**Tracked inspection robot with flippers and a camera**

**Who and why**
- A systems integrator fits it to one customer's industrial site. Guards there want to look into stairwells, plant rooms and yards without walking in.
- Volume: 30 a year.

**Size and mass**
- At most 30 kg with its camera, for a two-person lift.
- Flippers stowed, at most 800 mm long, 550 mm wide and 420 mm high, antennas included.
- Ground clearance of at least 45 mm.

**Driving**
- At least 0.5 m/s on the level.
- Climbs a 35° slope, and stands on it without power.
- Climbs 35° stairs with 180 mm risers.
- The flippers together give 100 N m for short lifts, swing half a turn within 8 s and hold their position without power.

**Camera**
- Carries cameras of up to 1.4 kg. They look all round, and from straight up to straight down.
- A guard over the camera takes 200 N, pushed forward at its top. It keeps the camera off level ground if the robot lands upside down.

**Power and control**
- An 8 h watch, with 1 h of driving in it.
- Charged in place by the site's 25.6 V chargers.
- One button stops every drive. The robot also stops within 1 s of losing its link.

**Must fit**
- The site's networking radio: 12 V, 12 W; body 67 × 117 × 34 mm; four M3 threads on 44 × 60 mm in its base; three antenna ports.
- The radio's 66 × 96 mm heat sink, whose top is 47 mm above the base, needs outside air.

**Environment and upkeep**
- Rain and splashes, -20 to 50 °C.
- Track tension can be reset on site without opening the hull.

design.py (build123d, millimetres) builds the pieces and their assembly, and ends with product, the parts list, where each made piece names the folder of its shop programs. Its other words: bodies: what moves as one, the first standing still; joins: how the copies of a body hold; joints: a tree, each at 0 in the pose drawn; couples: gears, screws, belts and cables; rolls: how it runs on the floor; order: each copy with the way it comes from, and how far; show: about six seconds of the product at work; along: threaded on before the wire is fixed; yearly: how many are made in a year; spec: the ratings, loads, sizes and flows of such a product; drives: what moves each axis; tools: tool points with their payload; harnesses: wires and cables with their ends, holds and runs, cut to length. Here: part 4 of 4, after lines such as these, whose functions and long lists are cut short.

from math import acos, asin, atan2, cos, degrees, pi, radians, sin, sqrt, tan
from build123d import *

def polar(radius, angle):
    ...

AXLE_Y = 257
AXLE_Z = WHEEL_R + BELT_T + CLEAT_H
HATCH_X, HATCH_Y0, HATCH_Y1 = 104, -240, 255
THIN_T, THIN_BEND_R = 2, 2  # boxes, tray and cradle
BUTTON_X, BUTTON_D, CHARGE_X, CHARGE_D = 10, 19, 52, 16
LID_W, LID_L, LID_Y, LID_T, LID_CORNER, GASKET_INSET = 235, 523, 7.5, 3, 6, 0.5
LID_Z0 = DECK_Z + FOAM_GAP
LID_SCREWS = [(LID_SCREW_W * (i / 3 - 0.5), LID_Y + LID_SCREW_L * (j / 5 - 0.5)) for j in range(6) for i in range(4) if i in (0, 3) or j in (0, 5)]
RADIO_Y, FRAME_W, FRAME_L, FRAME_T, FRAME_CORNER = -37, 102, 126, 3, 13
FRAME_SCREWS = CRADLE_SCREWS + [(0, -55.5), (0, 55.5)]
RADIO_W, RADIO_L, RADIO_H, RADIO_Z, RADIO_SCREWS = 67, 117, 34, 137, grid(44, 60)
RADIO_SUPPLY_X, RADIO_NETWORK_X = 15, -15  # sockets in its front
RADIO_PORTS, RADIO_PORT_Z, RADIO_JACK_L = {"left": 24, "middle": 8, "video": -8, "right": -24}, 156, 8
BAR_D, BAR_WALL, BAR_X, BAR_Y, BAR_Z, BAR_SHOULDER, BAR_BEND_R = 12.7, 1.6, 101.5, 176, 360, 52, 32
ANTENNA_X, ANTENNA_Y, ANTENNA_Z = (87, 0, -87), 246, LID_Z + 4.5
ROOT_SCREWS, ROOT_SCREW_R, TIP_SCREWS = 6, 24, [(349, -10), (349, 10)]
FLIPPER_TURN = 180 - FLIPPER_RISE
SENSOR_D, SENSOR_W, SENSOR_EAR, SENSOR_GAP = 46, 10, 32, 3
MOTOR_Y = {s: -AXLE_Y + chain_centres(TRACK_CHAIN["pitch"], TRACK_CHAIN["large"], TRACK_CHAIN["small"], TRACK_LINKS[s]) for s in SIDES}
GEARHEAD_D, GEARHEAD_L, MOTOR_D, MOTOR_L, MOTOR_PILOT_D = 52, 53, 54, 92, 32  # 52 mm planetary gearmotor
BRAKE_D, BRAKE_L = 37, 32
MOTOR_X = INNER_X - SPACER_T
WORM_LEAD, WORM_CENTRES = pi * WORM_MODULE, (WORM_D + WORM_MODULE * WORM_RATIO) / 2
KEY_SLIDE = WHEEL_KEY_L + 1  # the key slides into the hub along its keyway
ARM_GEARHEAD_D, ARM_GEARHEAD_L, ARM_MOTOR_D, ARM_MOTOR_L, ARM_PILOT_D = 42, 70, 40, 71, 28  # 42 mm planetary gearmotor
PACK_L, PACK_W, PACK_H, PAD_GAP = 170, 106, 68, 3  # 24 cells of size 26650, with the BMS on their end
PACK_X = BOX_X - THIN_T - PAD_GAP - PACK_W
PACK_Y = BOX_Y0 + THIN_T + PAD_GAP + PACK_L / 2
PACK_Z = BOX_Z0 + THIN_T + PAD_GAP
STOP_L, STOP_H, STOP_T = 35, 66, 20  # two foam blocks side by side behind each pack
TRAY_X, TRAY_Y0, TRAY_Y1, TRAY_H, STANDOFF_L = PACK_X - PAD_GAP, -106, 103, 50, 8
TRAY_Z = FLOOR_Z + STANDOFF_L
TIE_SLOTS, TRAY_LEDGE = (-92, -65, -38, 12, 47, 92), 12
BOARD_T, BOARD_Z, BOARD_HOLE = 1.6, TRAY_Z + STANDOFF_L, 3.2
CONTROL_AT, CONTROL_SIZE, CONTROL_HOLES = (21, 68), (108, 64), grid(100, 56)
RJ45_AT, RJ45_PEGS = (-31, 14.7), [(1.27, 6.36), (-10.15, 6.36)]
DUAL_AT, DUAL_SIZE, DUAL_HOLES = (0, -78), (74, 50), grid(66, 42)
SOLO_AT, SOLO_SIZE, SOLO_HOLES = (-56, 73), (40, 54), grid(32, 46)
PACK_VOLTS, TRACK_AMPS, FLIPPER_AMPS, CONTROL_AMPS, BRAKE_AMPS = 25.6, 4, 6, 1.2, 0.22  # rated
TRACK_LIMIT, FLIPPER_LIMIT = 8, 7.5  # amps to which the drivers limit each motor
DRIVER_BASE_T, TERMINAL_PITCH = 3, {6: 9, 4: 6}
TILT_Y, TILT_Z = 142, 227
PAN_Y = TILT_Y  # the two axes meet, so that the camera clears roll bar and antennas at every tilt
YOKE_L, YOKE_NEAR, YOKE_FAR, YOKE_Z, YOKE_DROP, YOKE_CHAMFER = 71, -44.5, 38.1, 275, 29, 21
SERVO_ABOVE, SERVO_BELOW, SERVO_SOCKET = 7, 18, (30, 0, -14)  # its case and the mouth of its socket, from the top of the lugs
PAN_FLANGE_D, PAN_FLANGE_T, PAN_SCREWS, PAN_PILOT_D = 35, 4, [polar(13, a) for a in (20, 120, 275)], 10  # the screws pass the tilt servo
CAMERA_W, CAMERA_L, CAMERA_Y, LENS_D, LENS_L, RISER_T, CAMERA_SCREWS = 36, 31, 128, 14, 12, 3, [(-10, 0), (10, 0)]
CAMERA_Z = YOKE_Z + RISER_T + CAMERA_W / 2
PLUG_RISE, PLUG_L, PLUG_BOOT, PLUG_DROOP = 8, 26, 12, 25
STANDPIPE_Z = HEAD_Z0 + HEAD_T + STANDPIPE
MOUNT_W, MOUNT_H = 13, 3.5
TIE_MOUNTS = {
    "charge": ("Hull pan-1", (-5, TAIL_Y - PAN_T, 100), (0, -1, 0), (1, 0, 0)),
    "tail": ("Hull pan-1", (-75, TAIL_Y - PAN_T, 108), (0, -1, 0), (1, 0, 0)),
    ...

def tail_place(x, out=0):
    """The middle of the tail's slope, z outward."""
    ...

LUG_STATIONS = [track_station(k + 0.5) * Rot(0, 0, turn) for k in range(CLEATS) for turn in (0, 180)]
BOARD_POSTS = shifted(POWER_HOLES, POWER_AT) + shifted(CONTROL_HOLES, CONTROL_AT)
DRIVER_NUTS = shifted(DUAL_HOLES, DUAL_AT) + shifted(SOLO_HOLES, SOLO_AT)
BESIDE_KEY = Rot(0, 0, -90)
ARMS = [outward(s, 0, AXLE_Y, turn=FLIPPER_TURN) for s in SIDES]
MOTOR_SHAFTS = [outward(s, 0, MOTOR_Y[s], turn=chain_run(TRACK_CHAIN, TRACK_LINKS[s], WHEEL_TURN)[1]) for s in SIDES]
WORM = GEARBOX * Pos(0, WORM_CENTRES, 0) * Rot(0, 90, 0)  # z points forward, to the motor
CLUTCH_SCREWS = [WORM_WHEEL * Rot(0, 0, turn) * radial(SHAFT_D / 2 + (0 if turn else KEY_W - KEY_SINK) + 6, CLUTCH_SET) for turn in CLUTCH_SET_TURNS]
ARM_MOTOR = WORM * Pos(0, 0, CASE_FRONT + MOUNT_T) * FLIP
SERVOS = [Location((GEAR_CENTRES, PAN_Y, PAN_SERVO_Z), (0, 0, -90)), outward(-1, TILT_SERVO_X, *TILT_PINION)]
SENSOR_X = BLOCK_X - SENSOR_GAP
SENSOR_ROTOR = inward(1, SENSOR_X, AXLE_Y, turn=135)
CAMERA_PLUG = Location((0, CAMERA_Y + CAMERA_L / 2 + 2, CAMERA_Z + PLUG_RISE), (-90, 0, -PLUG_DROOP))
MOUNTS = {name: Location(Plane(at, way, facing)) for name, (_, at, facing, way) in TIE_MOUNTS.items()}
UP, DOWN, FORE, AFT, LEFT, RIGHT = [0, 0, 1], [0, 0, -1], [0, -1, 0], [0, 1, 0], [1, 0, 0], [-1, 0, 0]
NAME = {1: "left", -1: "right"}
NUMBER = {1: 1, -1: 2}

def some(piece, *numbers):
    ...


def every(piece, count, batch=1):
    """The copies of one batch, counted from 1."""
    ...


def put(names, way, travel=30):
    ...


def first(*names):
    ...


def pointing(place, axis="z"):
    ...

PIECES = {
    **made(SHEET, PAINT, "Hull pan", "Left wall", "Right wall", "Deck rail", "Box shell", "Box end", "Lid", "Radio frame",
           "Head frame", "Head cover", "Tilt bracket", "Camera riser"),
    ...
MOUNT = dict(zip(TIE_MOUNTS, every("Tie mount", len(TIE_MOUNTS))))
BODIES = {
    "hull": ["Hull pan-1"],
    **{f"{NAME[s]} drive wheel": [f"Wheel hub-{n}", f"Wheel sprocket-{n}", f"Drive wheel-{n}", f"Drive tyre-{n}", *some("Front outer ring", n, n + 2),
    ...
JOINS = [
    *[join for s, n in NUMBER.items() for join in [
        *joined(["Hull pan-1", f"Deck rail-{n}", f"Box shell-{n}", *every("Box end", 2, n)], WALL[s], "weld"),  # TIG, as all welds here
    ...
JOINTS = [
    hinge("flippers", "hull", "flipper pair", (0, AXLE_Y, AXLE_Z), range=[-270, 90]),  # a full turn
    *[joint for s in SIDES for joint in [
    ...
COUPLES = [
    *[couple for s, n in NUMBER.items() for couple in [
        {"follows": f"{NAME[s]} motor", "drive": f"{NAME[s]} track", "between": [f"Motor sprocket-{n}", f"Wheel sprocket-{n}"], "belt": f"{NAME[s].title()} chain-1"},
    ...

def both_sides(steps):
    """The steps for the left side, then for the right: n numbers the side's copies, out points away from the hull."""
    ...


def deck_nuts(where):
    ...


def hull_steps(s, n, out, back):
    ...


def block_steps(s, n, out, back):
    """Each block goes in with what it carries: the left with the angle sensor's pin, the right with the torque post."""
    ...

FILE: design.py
def drive_steps(s, n, out, back):
    inside = lambda name, x, y=0: {"put": name, "path": [[-s * x, 0, 0], *([[0, y, 0]] if y else []), [0, 0, 130]]}
    return [inside([f"Axle flange-{n}"], 30, 60), put(every("Flange screw", 3, n), out),
            put(f"Front axle-{n}", out, 60), put(f"Axle set screw-{n}", AFT, 12),
            {"group": f"motor {n}", "steps": [first(f"Track motor-{n}", f"Track motor shaft-{n}"), put(f"Motor spacer-{n}", out, 40), put(f"Motor gasket-{n}", out, 40)]}]


def motor_steps(s, n, out, back):
    return [{"put": [f"@motor {n}"], "path": [[-s * 40.5, 0, 0], [0, 0, 130]]}, put(every("Motor washer", 4, n), out), put(every("Motor bolt", 4, n), out),
            put(f"Motor sprocket-{n}", out), put(f"Motor set screw-{2 * n - 1}", pointing(MOTOR_SHAFTS[n - 1], "x"), 10),
            put(f"Motor set screw-{2 * n}", pointing(MOTOR_SHAFTS[n - 1] * BESIDE_KEY, "x"), 10)]


def lug_steps(n, side):
    """Screws on the row of lugs that lies toward that side."""
    row = slice(NUMBER[side] - 1, None, 2)
    lugs, short, long = (every(piece, len(LUG_STATIONS), n)[row] for piece in ("Lug", "Short lug screw", "Long lug screw"))
    screws = {}
    for station, *pair in zip(LUG_STATIONS[row], short, long):
        screws.setdefault(tuple(round(v, 5) + 0 for v in pointing(station)), []).extend(pair)
    return [put(lugs, [side, 0, 0], 35), *[put(names, way, 25) for way, names in screws.items()]]


def wheel_steps(s, n, out, back):
    """The chain is closed and set while the motor's bolts still lie open, then covered. Then the track slides on, as one with its wheels and guide."""
    def hub(end, number):
        rings = lambda k: [f"{end} outer ring-{k}", f"{end} inner ring-{k}"]
        return [first(f"Wheel hub-{number}"), put(rings(n), back), put(f"{end} spacer-{n}", out, 60), put(rings(n + 2), out)]

    def wheel(kind, number, *more):
        return {"group": f"{kind.lower()} wheel {n}", "steps": [first(f"{kind} wheel-{n}"), put(every("Wheel sleeve", 3, number), out, 45), *more]}

    return [put(f"Shaft sleeve-{n}", out, 130), put([f"Front collar-{n}", f"Rear collar-{n}"], out, 130),
            put(f"Front collar screw-{n}", AFT, 8), put(f"Rear collar screw-{n}", pointing(ARMS[0], "x"), 8),
            put([f"Front thrust washer-{n}", f"Rear thrust washer-{n}"], out, 130),
            {"group": f"front hub {n}", "steps": [*hub("Front", n), put(f"Wheel sprocket-{n}", back), put(every("Sprocket screw", 3, n), back)]},
            put(f"@front hub {n}", out, 80), put(f"Front thrust washer-{n + 2}", out), put(f"Front collar-{n + 2}", out), put(f"Front collar screw-{n + 2}", AFT, 8),
            {"put": [f"{NAME[s].title()} chain-1"], "in_place": "opened"},
            put(f"Chain cover-{n}", out, 90), put(every("Chain cover screw", 2, n), out, 40),
            wheel("Drive", n, put(f"Drive tyre-{n}", out)), wheel("Idler", n + 2),  # the tyre is stretched up the bevel into its groove
            {"group": f"idler {n}", "steps": [*hub("Rear", n + 2), put(f"@idler wheel {n}", out, 60), put(every("Wheel bolt", 3, n + 2), out, 60)]},
            {"group": f"track {n}", "steps": [first(f"Track-{n}"), *lug_steps(n, -s), put(f"@drive wheel {n}", out, 100), put(f"@idler {n}", out, 100),
                                              put(f"Track guide-{n}", out, 60), *lug_steps(n, s)]},
            put(every("Guide spacer", 3, n), out), put(f"@track {n}", out, 120), put(every("Wheel bolt", 3, n), out, 60),
            put(every("Guide washer", 3, n), out, 40), put(every("Guide bolt", 3, n), out, 80), put(every("Guide nut", 3, n), back, 20),
            put(f"Rear thrust washer-{n + 2}", out, 60)]


def flipper_steps(s, n, out, back):
    key_side = pointing(ARMS[0], "x")
    return [put(f"Key-{n}", key_side, 10),
            {"group": f"flipper {n}", "steps": [first(f"Flipper hub-{n}"), put(f"Flipper core-{n}", out), put(f"Flipper plate-{n}", out),
                                                put(every("Root screw", ROOT_SCREWS, n) + every("Tip screw", 2, n), out, 40),
                                                put(every("Tip washer", 2, n), back), put(every("Tip nut", 2, n), back)]},
            put(f"@flipper {n}", out, 60), put(f"Shaft end screw-{n}", out), put(f"Key screw-{n}", key_side, 10)]


def pack_steps(s, n, out, back):
    batches = [[f"Battery pad-{n}"], [f"Battery stop-{2 * n}"], [f"Battery stop-{2 * n - 1}"], every("Battery liner", 5, n), [f"Battery-{n}"]]
    return [{"put": names, "path": [[0, -STOP_L - 10, 0]] * ("stop" in names[0]) + [[-s * 130, 0, 0], [0, 0, 130]]} for names in batches]


TAIL_OUT = pointing(tail_place(0))
TAIL_IN = [-v for v in TAIL_OUT]
ORDER = [
    first("Hull pan-1"), put(every("Floor standoff", 4), DOWN),
    *[{"put": deck_nuts(lambda x, y: end * (y - LID_Y) > HATCH_Y1 - LID_Y), "path": [[0, 0, -6], [0, -end * 30, 0], [0, 0, 30]]} for end in (-1, 1)],
    *both_sides(hull_steps),
    put(["Power button-1", "Charge socket-1"], TAIL_OUT, 40), {"put": ["Button nut-1", "Socket nut-1"], "path": [[26 * v for v in TAIL_IN], [0, -60, 0], [0, 0, 80]]},
    {"put": [MOUNT["charge"], MOUNT["tail"], MOUNT["slope"]], "path": [[0, -90, 0], [0, 0, 90]]}, put(MOUNT["floor"], UP, 130),
    {"put": [MOUNT["wall rear"], MOUNT["wall front"]], "path": [[25, 0, 0], [0, 0, 40]]}, {"put": [MOUNT["brake"]], "path": [[-25, 0, 0], [0, 0, 45]]},
    # flipper gearbox and shaft: the worm is screwed into the wheel's teeth, and the case is packed with grease before its cover goes on
    {"group": "worm", "steps": [first("Worm shaft-1"), put(["Worm inner ring-1", "Worm outer ring-1"], AFT, 70), put("Worm-1", AFT, 60), put("Worm pin-1", UP)]},
    {"group": "gearbox cover", "steps": [first("Gearbox cover-1"), put(["Gearbox outer ring-2", "Gearbox inner ring-2"], LEFT)]},
    {"group": "gearbox", "steps": [
        first("Gearbox case-1"), put("Worm bush-1", FORE, 100), put(["Gearbox outer ring-1", "Gearbox inner ring-1"], RIGHT, 50), put("Worm wheel-1", RIGHT, 60),
        put("Clutch hub-1", RIGHT, 80), *[put(name, LEFT, 35) for name in ("Clutch washer-1", *every("Disc spring", 2), "Clutch nut-1")],
        {**put("@worm", FORE, 100), "lead": WORM_LEAD, "at": list(WORM.position)}, put("Bearing retainer-1", FORE),
        put("@gearbox cover", RIGHT), put(every("Gearbox screw", 4), RIGHT)]},
    *both_sides(block_steps), put(every("Jack washer", 4), AFT), put(every("Jack bolt", 4), AFT, 45),
    {"put": ["@gearbox"], "path": [[15, 0, 0], [0, -60, 0], [0, 0, 130]]},
    {"put": ["Angle sensor-1", "Sensor rotor-1"], "path": [[-15, 0, 0], [0, -60, 0], [0, 0, 130]]},
    put("Flipper shaft-1", LEFT, 400), {"put": ["Worm wheel key-1"], "path": [[KEY_SLIDE, 0, 0], [0, *polar(5, FLIPPER_TURN)], [0, 0, 100]]},
    put("Sensor set screw-1", pointing(SENSOR_ROTOR, "x"), 10),
    *[put(name, pointing(place), 10) for name, place in zip(every("Flipper set screw", 2), CLUTCH_SCREWS)],
    # running gear
    *both_sides(drive_steps), *both_sides(motor_steps), *both_sides(wheel_steps), *both_sides(flipper_steps),
    # packs and tray
    *both_sides(pack_steps),
    {"group": "tray", "steps": [
        first("Tray-1"), put(every("Board standoff", len(BOARD_POSTS)) + every("Driver nut", len(DRIVER_NUTS)), DOWN), put("Battery pad-3", LEFT), put("Battery pad-4", RIGHT),
        put(["Power board-1", "Control board-1", "Track driver-1", "Flipper driver-1"], UP, 60),
        put(every("Board screw", len(BOARD_POSTS)) + every("Driver screw", len(DRIVER_NUTS)), UP)]},
    put("@tray", UP, 130), put(every("Tray screw", 4), UP),
    {"group": "flipper motor", "steps": [first("Flipper motor-1", "Flipper motor shaft-1"), put("Motor plate-1", AFT, 40), put(every("Gearhead screw", 4), AFT, 40)]},
    {"put": ["@flipper motor"], "path": [[0, -25, 0], [0, 0, 70]]},
    *[{"put": every("Motor plate screw", 2, n), "path": [[0, -25, 0], [-s * 8, 0, 0], [0, 0, 70]]} for s, n in NUMBER.items()],
    # lid
    {"group": "roll bar", "steps": [first("Roll bar-1"), put(every("Roll bar foot", 2), DOWN)]},
    {"group": "radio", "steps": [first("Radio cradle-1"), put(every("Frame nut", 4), DOWN), put("Radio-1", UP, 50), put(every("Radio screw", 4), DOWN)]},
    {"group": "pan bearing", "steps": [first("Pan housing-1"), put("Pan bush-2", DOWN), put("Pan seal-1", UP), put("Pan bush-1", UP)]},
    {"group": "pan plate", "steps": [first("Pan plate-1"), put(every("Servo standoff", 4), UP)]},
    {"group": "pan servo", "steps": [first("Servo-1", "Servo output-1"), put("Pinion-1", UP), put("Pinion screw-1", UP)]},
    {"group": "tilt gear", "steps": [first("Tilt gear-1"), put("Tilt trunnion-1", LEFT)]},
    {"group": "camera", "steps": [first("Tilt bracket-1"), put(every("Tilt pin stud", 2), RIGHT, 15), put("Camera riser-1", UP), put("Camera-1", UP), put(every("Camera screw", 2), DOWN)]},
    {"group": "head", "steps": [
        first("Head frame-1"), put(some("Cover nut", 1, 2), FORE, 6), put(some("Cover nut", 3, 4), AFT, 6), put("Tilt bush-1", LEFT), put("Tilt bush-2", RIGHT),
        put(every("Servo spacer", 4), UP, 70), put(every("Tilt servo screw", 4), RIGHT),
        {"put": ["Servo-2", "Servo output-2"], "path": [[11, 0, 0], [0, 0, 70]]}, put(every("Tilt servo nut", 4), LEFT, 7),
        put("Pinion-2", RIGHT), put("Pinion screw-2", RIGHT), put("@tilt gear", RIGHT),
        put("Pan tube-1", DOWN), put(every("Head screw", len(PAN_SCREWS)), UP), put("Wire seal-1", UP, 60)]},
    {"group": "lid", "steps": [
        first("Lid-1"), put(some("Frame nut", 5, 6), DOWN), put("@radio", DOWN), put("Radio gasket-1", UP),
        put(some("Gasket stop", *range(len(LID_SCREWS) + 1, len(LID_SCREWS + FRAME_SCREWS) + 1)), UP), put("Radio frame-1", UP), put(every("Frame screw", 6), UP),
        put("@pan bearing", DOWN), put(every("Pan housing screw", 4), UP), put("@pan plate", DOWN), put(every("Pan plate screw", 4), DOWN),
        put("@head", UP, 60), put("Pan gear-1", DOWN), put("Pan set screw-1", LEFT, 10), put("@pan servo", DOWN), put(every("Pan servo screw", 4), DOWN),
        put([MOUNT[name] for name, (stuck_to, *_) in TIE_MOUNTS.items() if stuck_to == "Lid-1"], DOWN, 80),
        put("Head cover-1", UP, 70), put(some("Cover screw", 1, 2), AFT), put(some("Cover screw", 3, 4), FORE),
        put("@camera", UP, 70), put(every("Bracket screw", 4), RIGHT), put("Tilt pin-1", LEFT), put(every("Tilt pin nut", 2), LEFT),
        put("Grommet-1", RIGHT), put("Camera plug-1", AFT),
        put("@roll bar", UP, 160), put(some("Foot washer", 1, 2), UP), put(every("Foot bolt", 2), UP), put(some("Foot washer", 3, 4), DOWN), put(every("Foot nut", 2), DOWN),
        put(every("Bulkhead", 3), DOWN), put(every("Bulkhead nut", 3), UP), put(every("Antenna", 3), UP)]},
    put("Lid gasket-1", UP), put(every("Gasket stop", len(LID_SCREWS)), UP), put("@lid", UP, 100), put(every("Lid screw", len(LID_SCREWS)), UP),
]


# VBAT   25.6 V  both packs, each through 20 A; charge socket through 5 A; tail button through 1 A
# COIL   25.6 V  behind the tail button: the relay's coil and both track brakes. Letting it out cuts all drives and sets the brakes
# VMAIN  25.6 V  VBAT through a relay for 30 A DC; 25 A with every drive at its limit. A diode leads braking current back to the packs
#   track driver    20 A fuse, AWG12: two motors of 4 A on AWG14, each limited to 8 A and folded back to 4 A after 20 s; serial line
#   flipper driver  10 A fuse, AWG16: one motor of 6 A, limited to 7.5 A, on AWG16; serial line; the worm is its brake
#   control board    3 A fuse, AWG22: lifts the brakes only while the track driver answers and drives; stops after 0.5 s without a command
#     +12V   2 A  radio 1 A and camera 0.2 A; the camera's video goes by coax to the radio, commands come by Ethernet
#     +6V5   2 A  pan and tilt servos, each with a pulse line
#     +3V3   1 A  controller, Ethernet chip and flipper angle sensor

def end(on, by, at, out, **more):
    return {"on": on, "by": by, "at": list(at), "out": out, **more}


def socket(board, reference, **more):
    return {"board": f"{board} board-1", "ref": reference, **more}


def tied(name, bundle):
    return {"tie": MOUNT[name], "at": list((MOUNTS[name] * Pos(0, 0, MOUNT_H + bundle / 2 + 0.2)).position), "along": pointing(MOUNTS[name], "x")}


def tray_tie(side, slot, bundle):
    return {"tie": "Tray-1", "at": [side * (TRAY_X - THIN_T - bundle / 2 - 0.2), TIE_SLOTS[slot], TRAY_Z + TRAY_H - 2], "along": AFT}


def terminals(driver, pair):
    """Two neighbours of a driver's screw terminals; pair counts from the middle."""
    (x, y), (_, long), poles = {"Track": (DUAL_AT, DUAL_SIZE, 6), "Flipper": (SOLO_AT, SOLO_SIZE, 4)}[driver]
    return end(f"{driver} driver-1", "ferrule", (x + 2 * pair * TERMINAL_PITCH[poles], y + long / 2, TRAY_Z + THIN_T + 12), AFT, row=LEFT, pitch=TERMINAL_PITCH[poles])


def serial_socket(driver, at, size):
    return end(f"{driver} driver-1", "JST XH 3", (at[0], at[1] + 5 - size[1] / 2, TRAY_Z + THIN_T + 14), UP, row=LEFT)


def lead(name, start, way, finish, cores, size, amps, after="Tray screw-4", cover=None, **holds):
    """A harness of one run; core k joins pin k of both ends."""
    via = ["a", *way, "b"]
    return {"name": name, "after": after, "ends": {"a": start, "b": finish}, "holds": holds, "runs": [{"via": via, "cover": cover} if cover else via],
            "wires": [[net, f"a.{k}", f"b.{k}", f"{size} {colour}", amps] for k, (net, colour) in enumerate(cores.items(), 1)]}


def ready_made(name, kind, d, start, way, finish, **holds):
    return {"name": name, "after": "Bulkhead nut-3", "ends": {"a": start, "b": finish}, "holds": holds, "runs": [["a", *way, "b"]],
            "cables": [{"kind": kind, "d": d, "from": "a", "to": "b"}]}


def radio_jack(name):
    return end("Radio-1", "SMA", (RADIO_PORTS[name], RADIO_Y + RADIO_L / 2 + RADIO_JACK_L, RADIO_PORT_Z), AFT, keyed="coloured sleeves")


def servo_socket(n, **more):
    return end(f"Servo-{n}", "JST PH 3", (SERVOS[n - 1] * Pos(SERVO_SOCKET)).position, pointing(SERVOS[n - 1], "x"), row=pointing(SERVOS[n - 1], "y"), **more)


MOTOR_TAIL = MOTOR_X - GEARHEAD_L - MOTOR_L
RJ45_MOUTH = CONTROL_AT[0] + RJ45_AT[0] + sum(x for x, _ in RJ45_PEGS) / 2, CONTROL_AT[1] + CONTROL_SIZE[1] / 2, BOARD_Z + BOARD_T + 4
HARNESSES = [
    # a pack's lead leaves its top, outside the way of the tray
    *[lead(f"{NAME[s].title()} pack lead", end(f"Battery-{n}", "lead", (s * (PACK_X + 12), PACK_Y - PACK_L / 2 + 13, PACK_Z + PACK_H), UP, row=AFT, pitch=5),
           [135, [s * 88, -48, 156], [s * 66, -8, 142]], socket("Power", f"J{n}", keyed="either pack fits"),
           {"GND": "black", f"PACK_{NAME[s][0].upper()}": "red"}, "AWG12 silicone", 16) for s, n in NUMBER.items()],
    lead("Track supply", socket("Power", "J3"), [110, [30, -16, 118], [8, -24, 108], [0, -32, 80]], terminals("Track", 0),
         {"GND": "black", "V_TRACKS": "red"}, "AWG12 silicone", 2 * TRACK_LIMIT),
    lead("Flipper supply", socket("Power", "J4"), [105, [-39, 0, 102], [-45, 24, 104], [-68, 34, 107], "tie", 112, [-74, 100, 102], [-66, 122, 88]], terminals("Flipper", -0.5),
         {"GND": "black", "V_FLIPPER": "red"}, "AWG16 silicone", FLIPPER_LIMIT, cover="twisted", tie=tray_tie(-1, 4, 5.8)),
    *[lead(f"{NAME[s].title()} motor lead", end(f"Track motor-{n}", "lead", (s * MOTOR_TAIL, MOTOR_Y[s], AXLE_Z + 22), [-s, 0, 0], row=AFT, pitch=4),
           [*way, "tie", 116, [-s * 64, -50, 93], [-s * 42, -32, 78]], terminals("Track", -s), {f"M{n}A": "red", f"M{n}B": "black"}, "AWG14 silicone", TRACK_AMPS,
           cover="twisted", tie=tray_tie(-s, 0, 7))
      for (s, n), way in zip(NUMBER.items(), ([85, [-68, -128, 117]], [150, [62, -186, 121], [74, -138, 128]]))],
    {"name": "Brake harness", "after": "Tray screw-4",
     "ends": {"board": socket("Power", "J7"),
              **{NAME[s]: end(f"Track motor-{n}", "lead", (s * (MOTOR_TAIL - BRAKE_L), MOTOR_Y[s], AXLE_Z), [-s, 0, 0], row=AFT, pitch=2) for s, n in NUMBER.items()}},
     "holds": {"tray": tray_tie(1, 1, 3.4), "wall": tied("brake", 2.8), "floor": tied("floor", 2.8)},
     "runs": [{"via": ["right", 105, [98, -192, 106], [112, -172, 136], "wall", 105, [84, -95, 122], "tray"], "cover": "twisted"},
              {"via": ["left", 125, [-82, -132, 84], [-60, -118, 63], "floor", 130, [45, -110, 68], [64, -92, 90], "tray"], "cover": "twisted"},
              ["tray", 85, [66, -36, 112], "board"]],
     "wires": [wire for s, n in NUMBER.items() for wire in (["COIL", f"board.{n}", f"{NAME[s]}.1", "AWG24 orange", BRAKE_AMPS],
                                                            ["BRAKES", f"board.{n + 2}", f"{NAME[s]}.2", "AWG24 blue", BRAKE_AMPS])]},
    lead("Flipper motor lead", end("Flipper motor-1", "lead", (ARM_MOTOR * Pos(0, ARM_MOTOR_D / 2, 8 - ARM_GEARHEAD_L - ARM_MOTOR_L)).position, DOWN, row=LEFT, pitch=4),
         [125, [-55, 62, 102], [-51, 108, 100], [-50, 124, 86]], terminals("Flipper", 0.5), {"M3A": "red", "M3B": "black"}, "AWG16 silicone", FLIPPER_AMPS,
         after="Motor plate screw-4", cover="twisted"),
    lead("Control supply", socket("Power", "J5"), [65, [32, 22, 98]], socket("Control", "J1"), {"+24V": "red", "GND": "black", "LIFT": "blue"}, "AWG22", CONTROL_AMPS),
    lead("Track serial line", socket("Control", "J2"), [60, [70, 37, 100], "tie", 52, "front", 125, [60, -63, 120], [20, -90, 105]], serial_socket("Track", DUAL_AT, DUAL_SIZE),
         {"GND": "black", "TRACKS_TX": "yellow", "TRACKS_RX": "green"}, "AWG26", 0.01, cover="twisted", tie=tray_tie(1, 3, 2.2), front=tray_tie(1, 2, 2.2)),
    lead("Flipper serial line", socket("Control", "J3"), [75, [-25, 45, 92]], serial_socket("Flipper", SOLO_AT, SOLO_SIZE),
         {"GND": "black", "FLIPPER_TX": "yellow", "FLIPPER_RX": "green"}, "AWG26", 0.01, cover="twisted"),
    lead("Angle sensor lead", end("Angle sensor-1", "lead", (SENSOR_X - SENSOR_W / 2, AXLE_Y - SENSOR_D / 2, AXLE_Z), FORE, row=LEFT, pitch=1.2),
         [165, [86, 165, 76], "tie", 115, [62, 70, 104], [24, 76, 100]], socket("Control", "J4"), {"+3V3": "red", "ANGLE": "white", "GND": "black"}, "AWG26", 0.02,
         cover="twisted", tie=tray_tie(1, 5, 2.2)),
    {"name": "Tail harness", "after": "Tray screw-4",
     "ends": {"board": socket("Power", "J6"), "button": end("Power button-1", "solder", tail_place(BUTTON_X, -26).position, TAIL_IN, row=LEFT, pitch=6),
              "charge": end("Charge socket-1", "solder", tail_place(CHARGE_X, -15).position, TAIL_IN, row=LEFT, pitch=5)},
     "holds": {"middle": tied("charge", 3.5), "tail": tied("tail", 4.2), "slope": tied("slope", 5), "rear": tied("wall rear", 5), "front": tied("wall front", 5)},
     "runs": [["button", 115, [-4, 278, 116], [-18, 302, 112], [-45, 315, 110], "tail"], ["charge", 95, [42, 288, 116], [20, 312, 102], "middle", 74, "tail"],
              {"via": ["tail", 53, "slope", 95, "rear", 148, "front", 150, [-90, 37, 150], [-35, 12, 122], "board"], "cover": "braid"}],
     "wires": [["CHARGE", "board.1", "charge.1", "AWG20 red", 4], ["GND", "board.2", "charge.2", "AWG20 black", 4],
               ["BUTTON", "board.3", "button.1", "AWG22 orange", 0.5], ["COIL", "board.4", "button.2", "AWG22 blue", 0.5]]},
    # The lid parts at two plugs. Their free loops let it be turned over onto the right track first, where it leans on its roll bar
    {"name": "Lid harness", "after": MOUNT["pan"],
     "ends": {"board": socket("Control", "J5", after="@lid", fitted_in_place=True), "video": {**radio_jack("video"), "fitted_in_place": True},
              "pan": servo_socket(1), "tilt": servo_socket(2, fitted_in_place=True),
              "radio": end("Radio-1", "M8 3", (RADIO_SUPPLY_X, RADIO_Y - RADIO_L / 2 - RADIO_JACK_L, RADIO_PORT_Z), FORE, fitted_in_place=True),
              "camera": end("Camera-1", "M12 4", (CAMERA_PLUG * Pos(-PLUG_BOOT, 0, PLUG_L)).position, list(-CAMERA_PLUG.x_axis.direction),
                            drawn="Camera plug-1", after="Camera plug-1", fitted_in_place=True)},
     "holds": {"grommet": {"by": "Grommet-1", "at": [YOKE_NEAR, TILT_Y, TILT_Z], "along": LEFT, "after": "Grommet-1"},
               "head": {"by": "Wire seal-1", "at": [0, PAN_Y, STANDPIPE_Z - 1], "along": UP},
               "lid": tied("pan", 5), "side": tied("radio", 3.1), "front": tied("radio front", 3.1)},
     "runs": [{"via": ["camera", 140, [-30, 174, 298], [-53, 166, 289], [-66, 156, 270], [-66, 147, 244], "grommet"], "cover": "grey conduit 3"},
              ["grommet", 125, [-20, 142, 227], [8, 132, 234], [20, 148, 235], [6, 154, 224], [0, 143, 208], "head"],
              ["tilt", 72, [-6, 169, 205], [2, 162, 220], [2, 146, 212], "head"],
              ["head", 245, [0, PAN_Y, 175], [0, PAN_Y, 135], [-2, 128, 98], [-6, 100, 115], [-7, 92, 155], "lid"],
              {"via": ["pan", 90, [28, 92, 133], [2, 90, 158], "lid"], "cover": "bonded"}, ["lid", 36, "video"],
              {"via": ["board", 330, [56, 90, 118], [76, 66, 138], [62, 40, 130], [36, 58, 120], [4, 78, 122], [-18, 62, 124], [-8, 40, 128], [0, 48, 158], "lid"],
               "cover": "braid"},
              {"via": ["lid", 140, [5, 98, 170], [40, 85, 171], "side", 118, "front", 110, [42, -158, 160], "radio"], "cover": "twisted"}],
     "wires": [*[wire for name, plus, pulse, minus in (("tilt", 1, 4, 6), ("pan", 5, 10, 9)) for wire in (
                   ["+6V5", f"board.{plus}", f"{name}.2", "AWG26 flex red", 0.5], ["GND", f"board.{minus}", f"{name}.1", "AWG26 flex black", 0.5],
                   [name.upper(), f"board.{pulse}", f"{name}.3", "AWG26 flex white", 0.01])],
               ["+12V", "board.2", "radio.1", "AWG22 red", 1], ["GND", "board.7", "radio.3", "AWG22 black", 1],
               ["+12V", "board.3", "camera.1", "AWG26 flex orange", 0.2], ["GND", "board.8", "camera.3", "AWG26 flex black", 0.2]],
     "cables": [{"kind": "micro coax 75 ohm robot cable, torsion-rated", "d": 1, "from": "camera", "to": "video"}]},
    ready_made("Network lead", "Cat6 slim patch cable", 3.8, end("Radio-1", "RJ45", (RADIO_NETWORK_X, RADIO_Y - RADIO_L / 2 - RADIO_JACK_L, RADIO_PORT_Z), FORE, row=LEFT),
               [110, [-38, -154, 160], "front", 108, "tie", 280, [-84, 50, 166], [-92, 95, 152], [-88, 124, 124], [-66, 146, 100], [-42, 168, 86], [-20, 160, 76]],
               end("Control board-1", "RJ45", RJ45_MOUTH, AFT, row=LEFT, after="@lid"), tie=tied("network", 3.8), front=tied("network front", 3.8)),
    *[ready_made(f"{name.title()} aerial lead", "coax RG316", 2.5, radio_jack(name), [near, "tie", far],
                 end(f"Bulkhead-{n}", "SMA", (x, ANTENNA_Y, LID_Z0 - 9), DOWN, exit=FORE), tie=tied(f"{name} aerial", 2.5))
      for n, x, name, near, far in zip((1, 2, 3), ANTENNA_X, ("left", "middle", "right"), (105, 115, 120), (130, 125, 120))],
]

product = {
    "name": "LT2-F tracked robot with flippers and pan-tilt camera",
    "yearly": 30,  # the chassis is built to order
    "pieces": PIECES, "bodies": BODIES, "joins": JOINS, "joints": JOINTS, "couples": COUPLES, "order": ORDER, "harnesses": HARNESSES,
    "drives": [
        *[{"joint": f"{NAME[s]} track", "by": [f"Track motor-{n}", f"Track motor shaft-{n}"], "rated": 8.6, "peak": 17, "speed": 396, "brake": True}
          for s, n in NUMBER.items()],  # 0.6 m/s; the current limit sets the peak
        {"joint": "flippers", "by": ["Flipper motor-1", "Flipper motor shaft-1"], "rated": 80, "peak": 100, "speed": 28,  # the current limit sets the peak
         "brake": True},  # the self-locking worm holds it
        {"joint": "pan", "by": ["Servo-1", "Servo output-1"], "rated": 1.3, "peak": 4, "speed": 60},
        {"joint": "tilt", "by": ["Servo-2", "Servo output-2"], "rated": 1.3, "peak": 4, "speed": 60}],
    "tools": [{"on": "Tilt bracket-1", "at": [0, CAMERA_Y, CAMERA_Z], "payload_kg": 1.4}],
    "rolls": {"along": FORE, "wheels": [[f"{NAME[s]} track", f"Drive tyre-{n}"] for s, n in NUMBER.items()]},
    "show": [
        {"move": {"roll": 300, "pan": 60}, "seconds": 1.5},
        {"move": {"flippers": -175, "pan": -120, "tilt": -40}, "seconds": 6.5},
        {"move": {"roll": 0, "pan": 0, "tilt": 25}, "seconds": 2}],
    "spec": {"grams": 26600,
             "size": [476, 701, None], "volts": PACK_VOLTS, "run_hours": 8,
             "loads": [{"joint": "flippers", "newton_metres": 100}, {"on": "Roll bar-1", "newtons": 200, "way": FORE, "at": [0, BAR_Y, BAR_Z]}]},
}
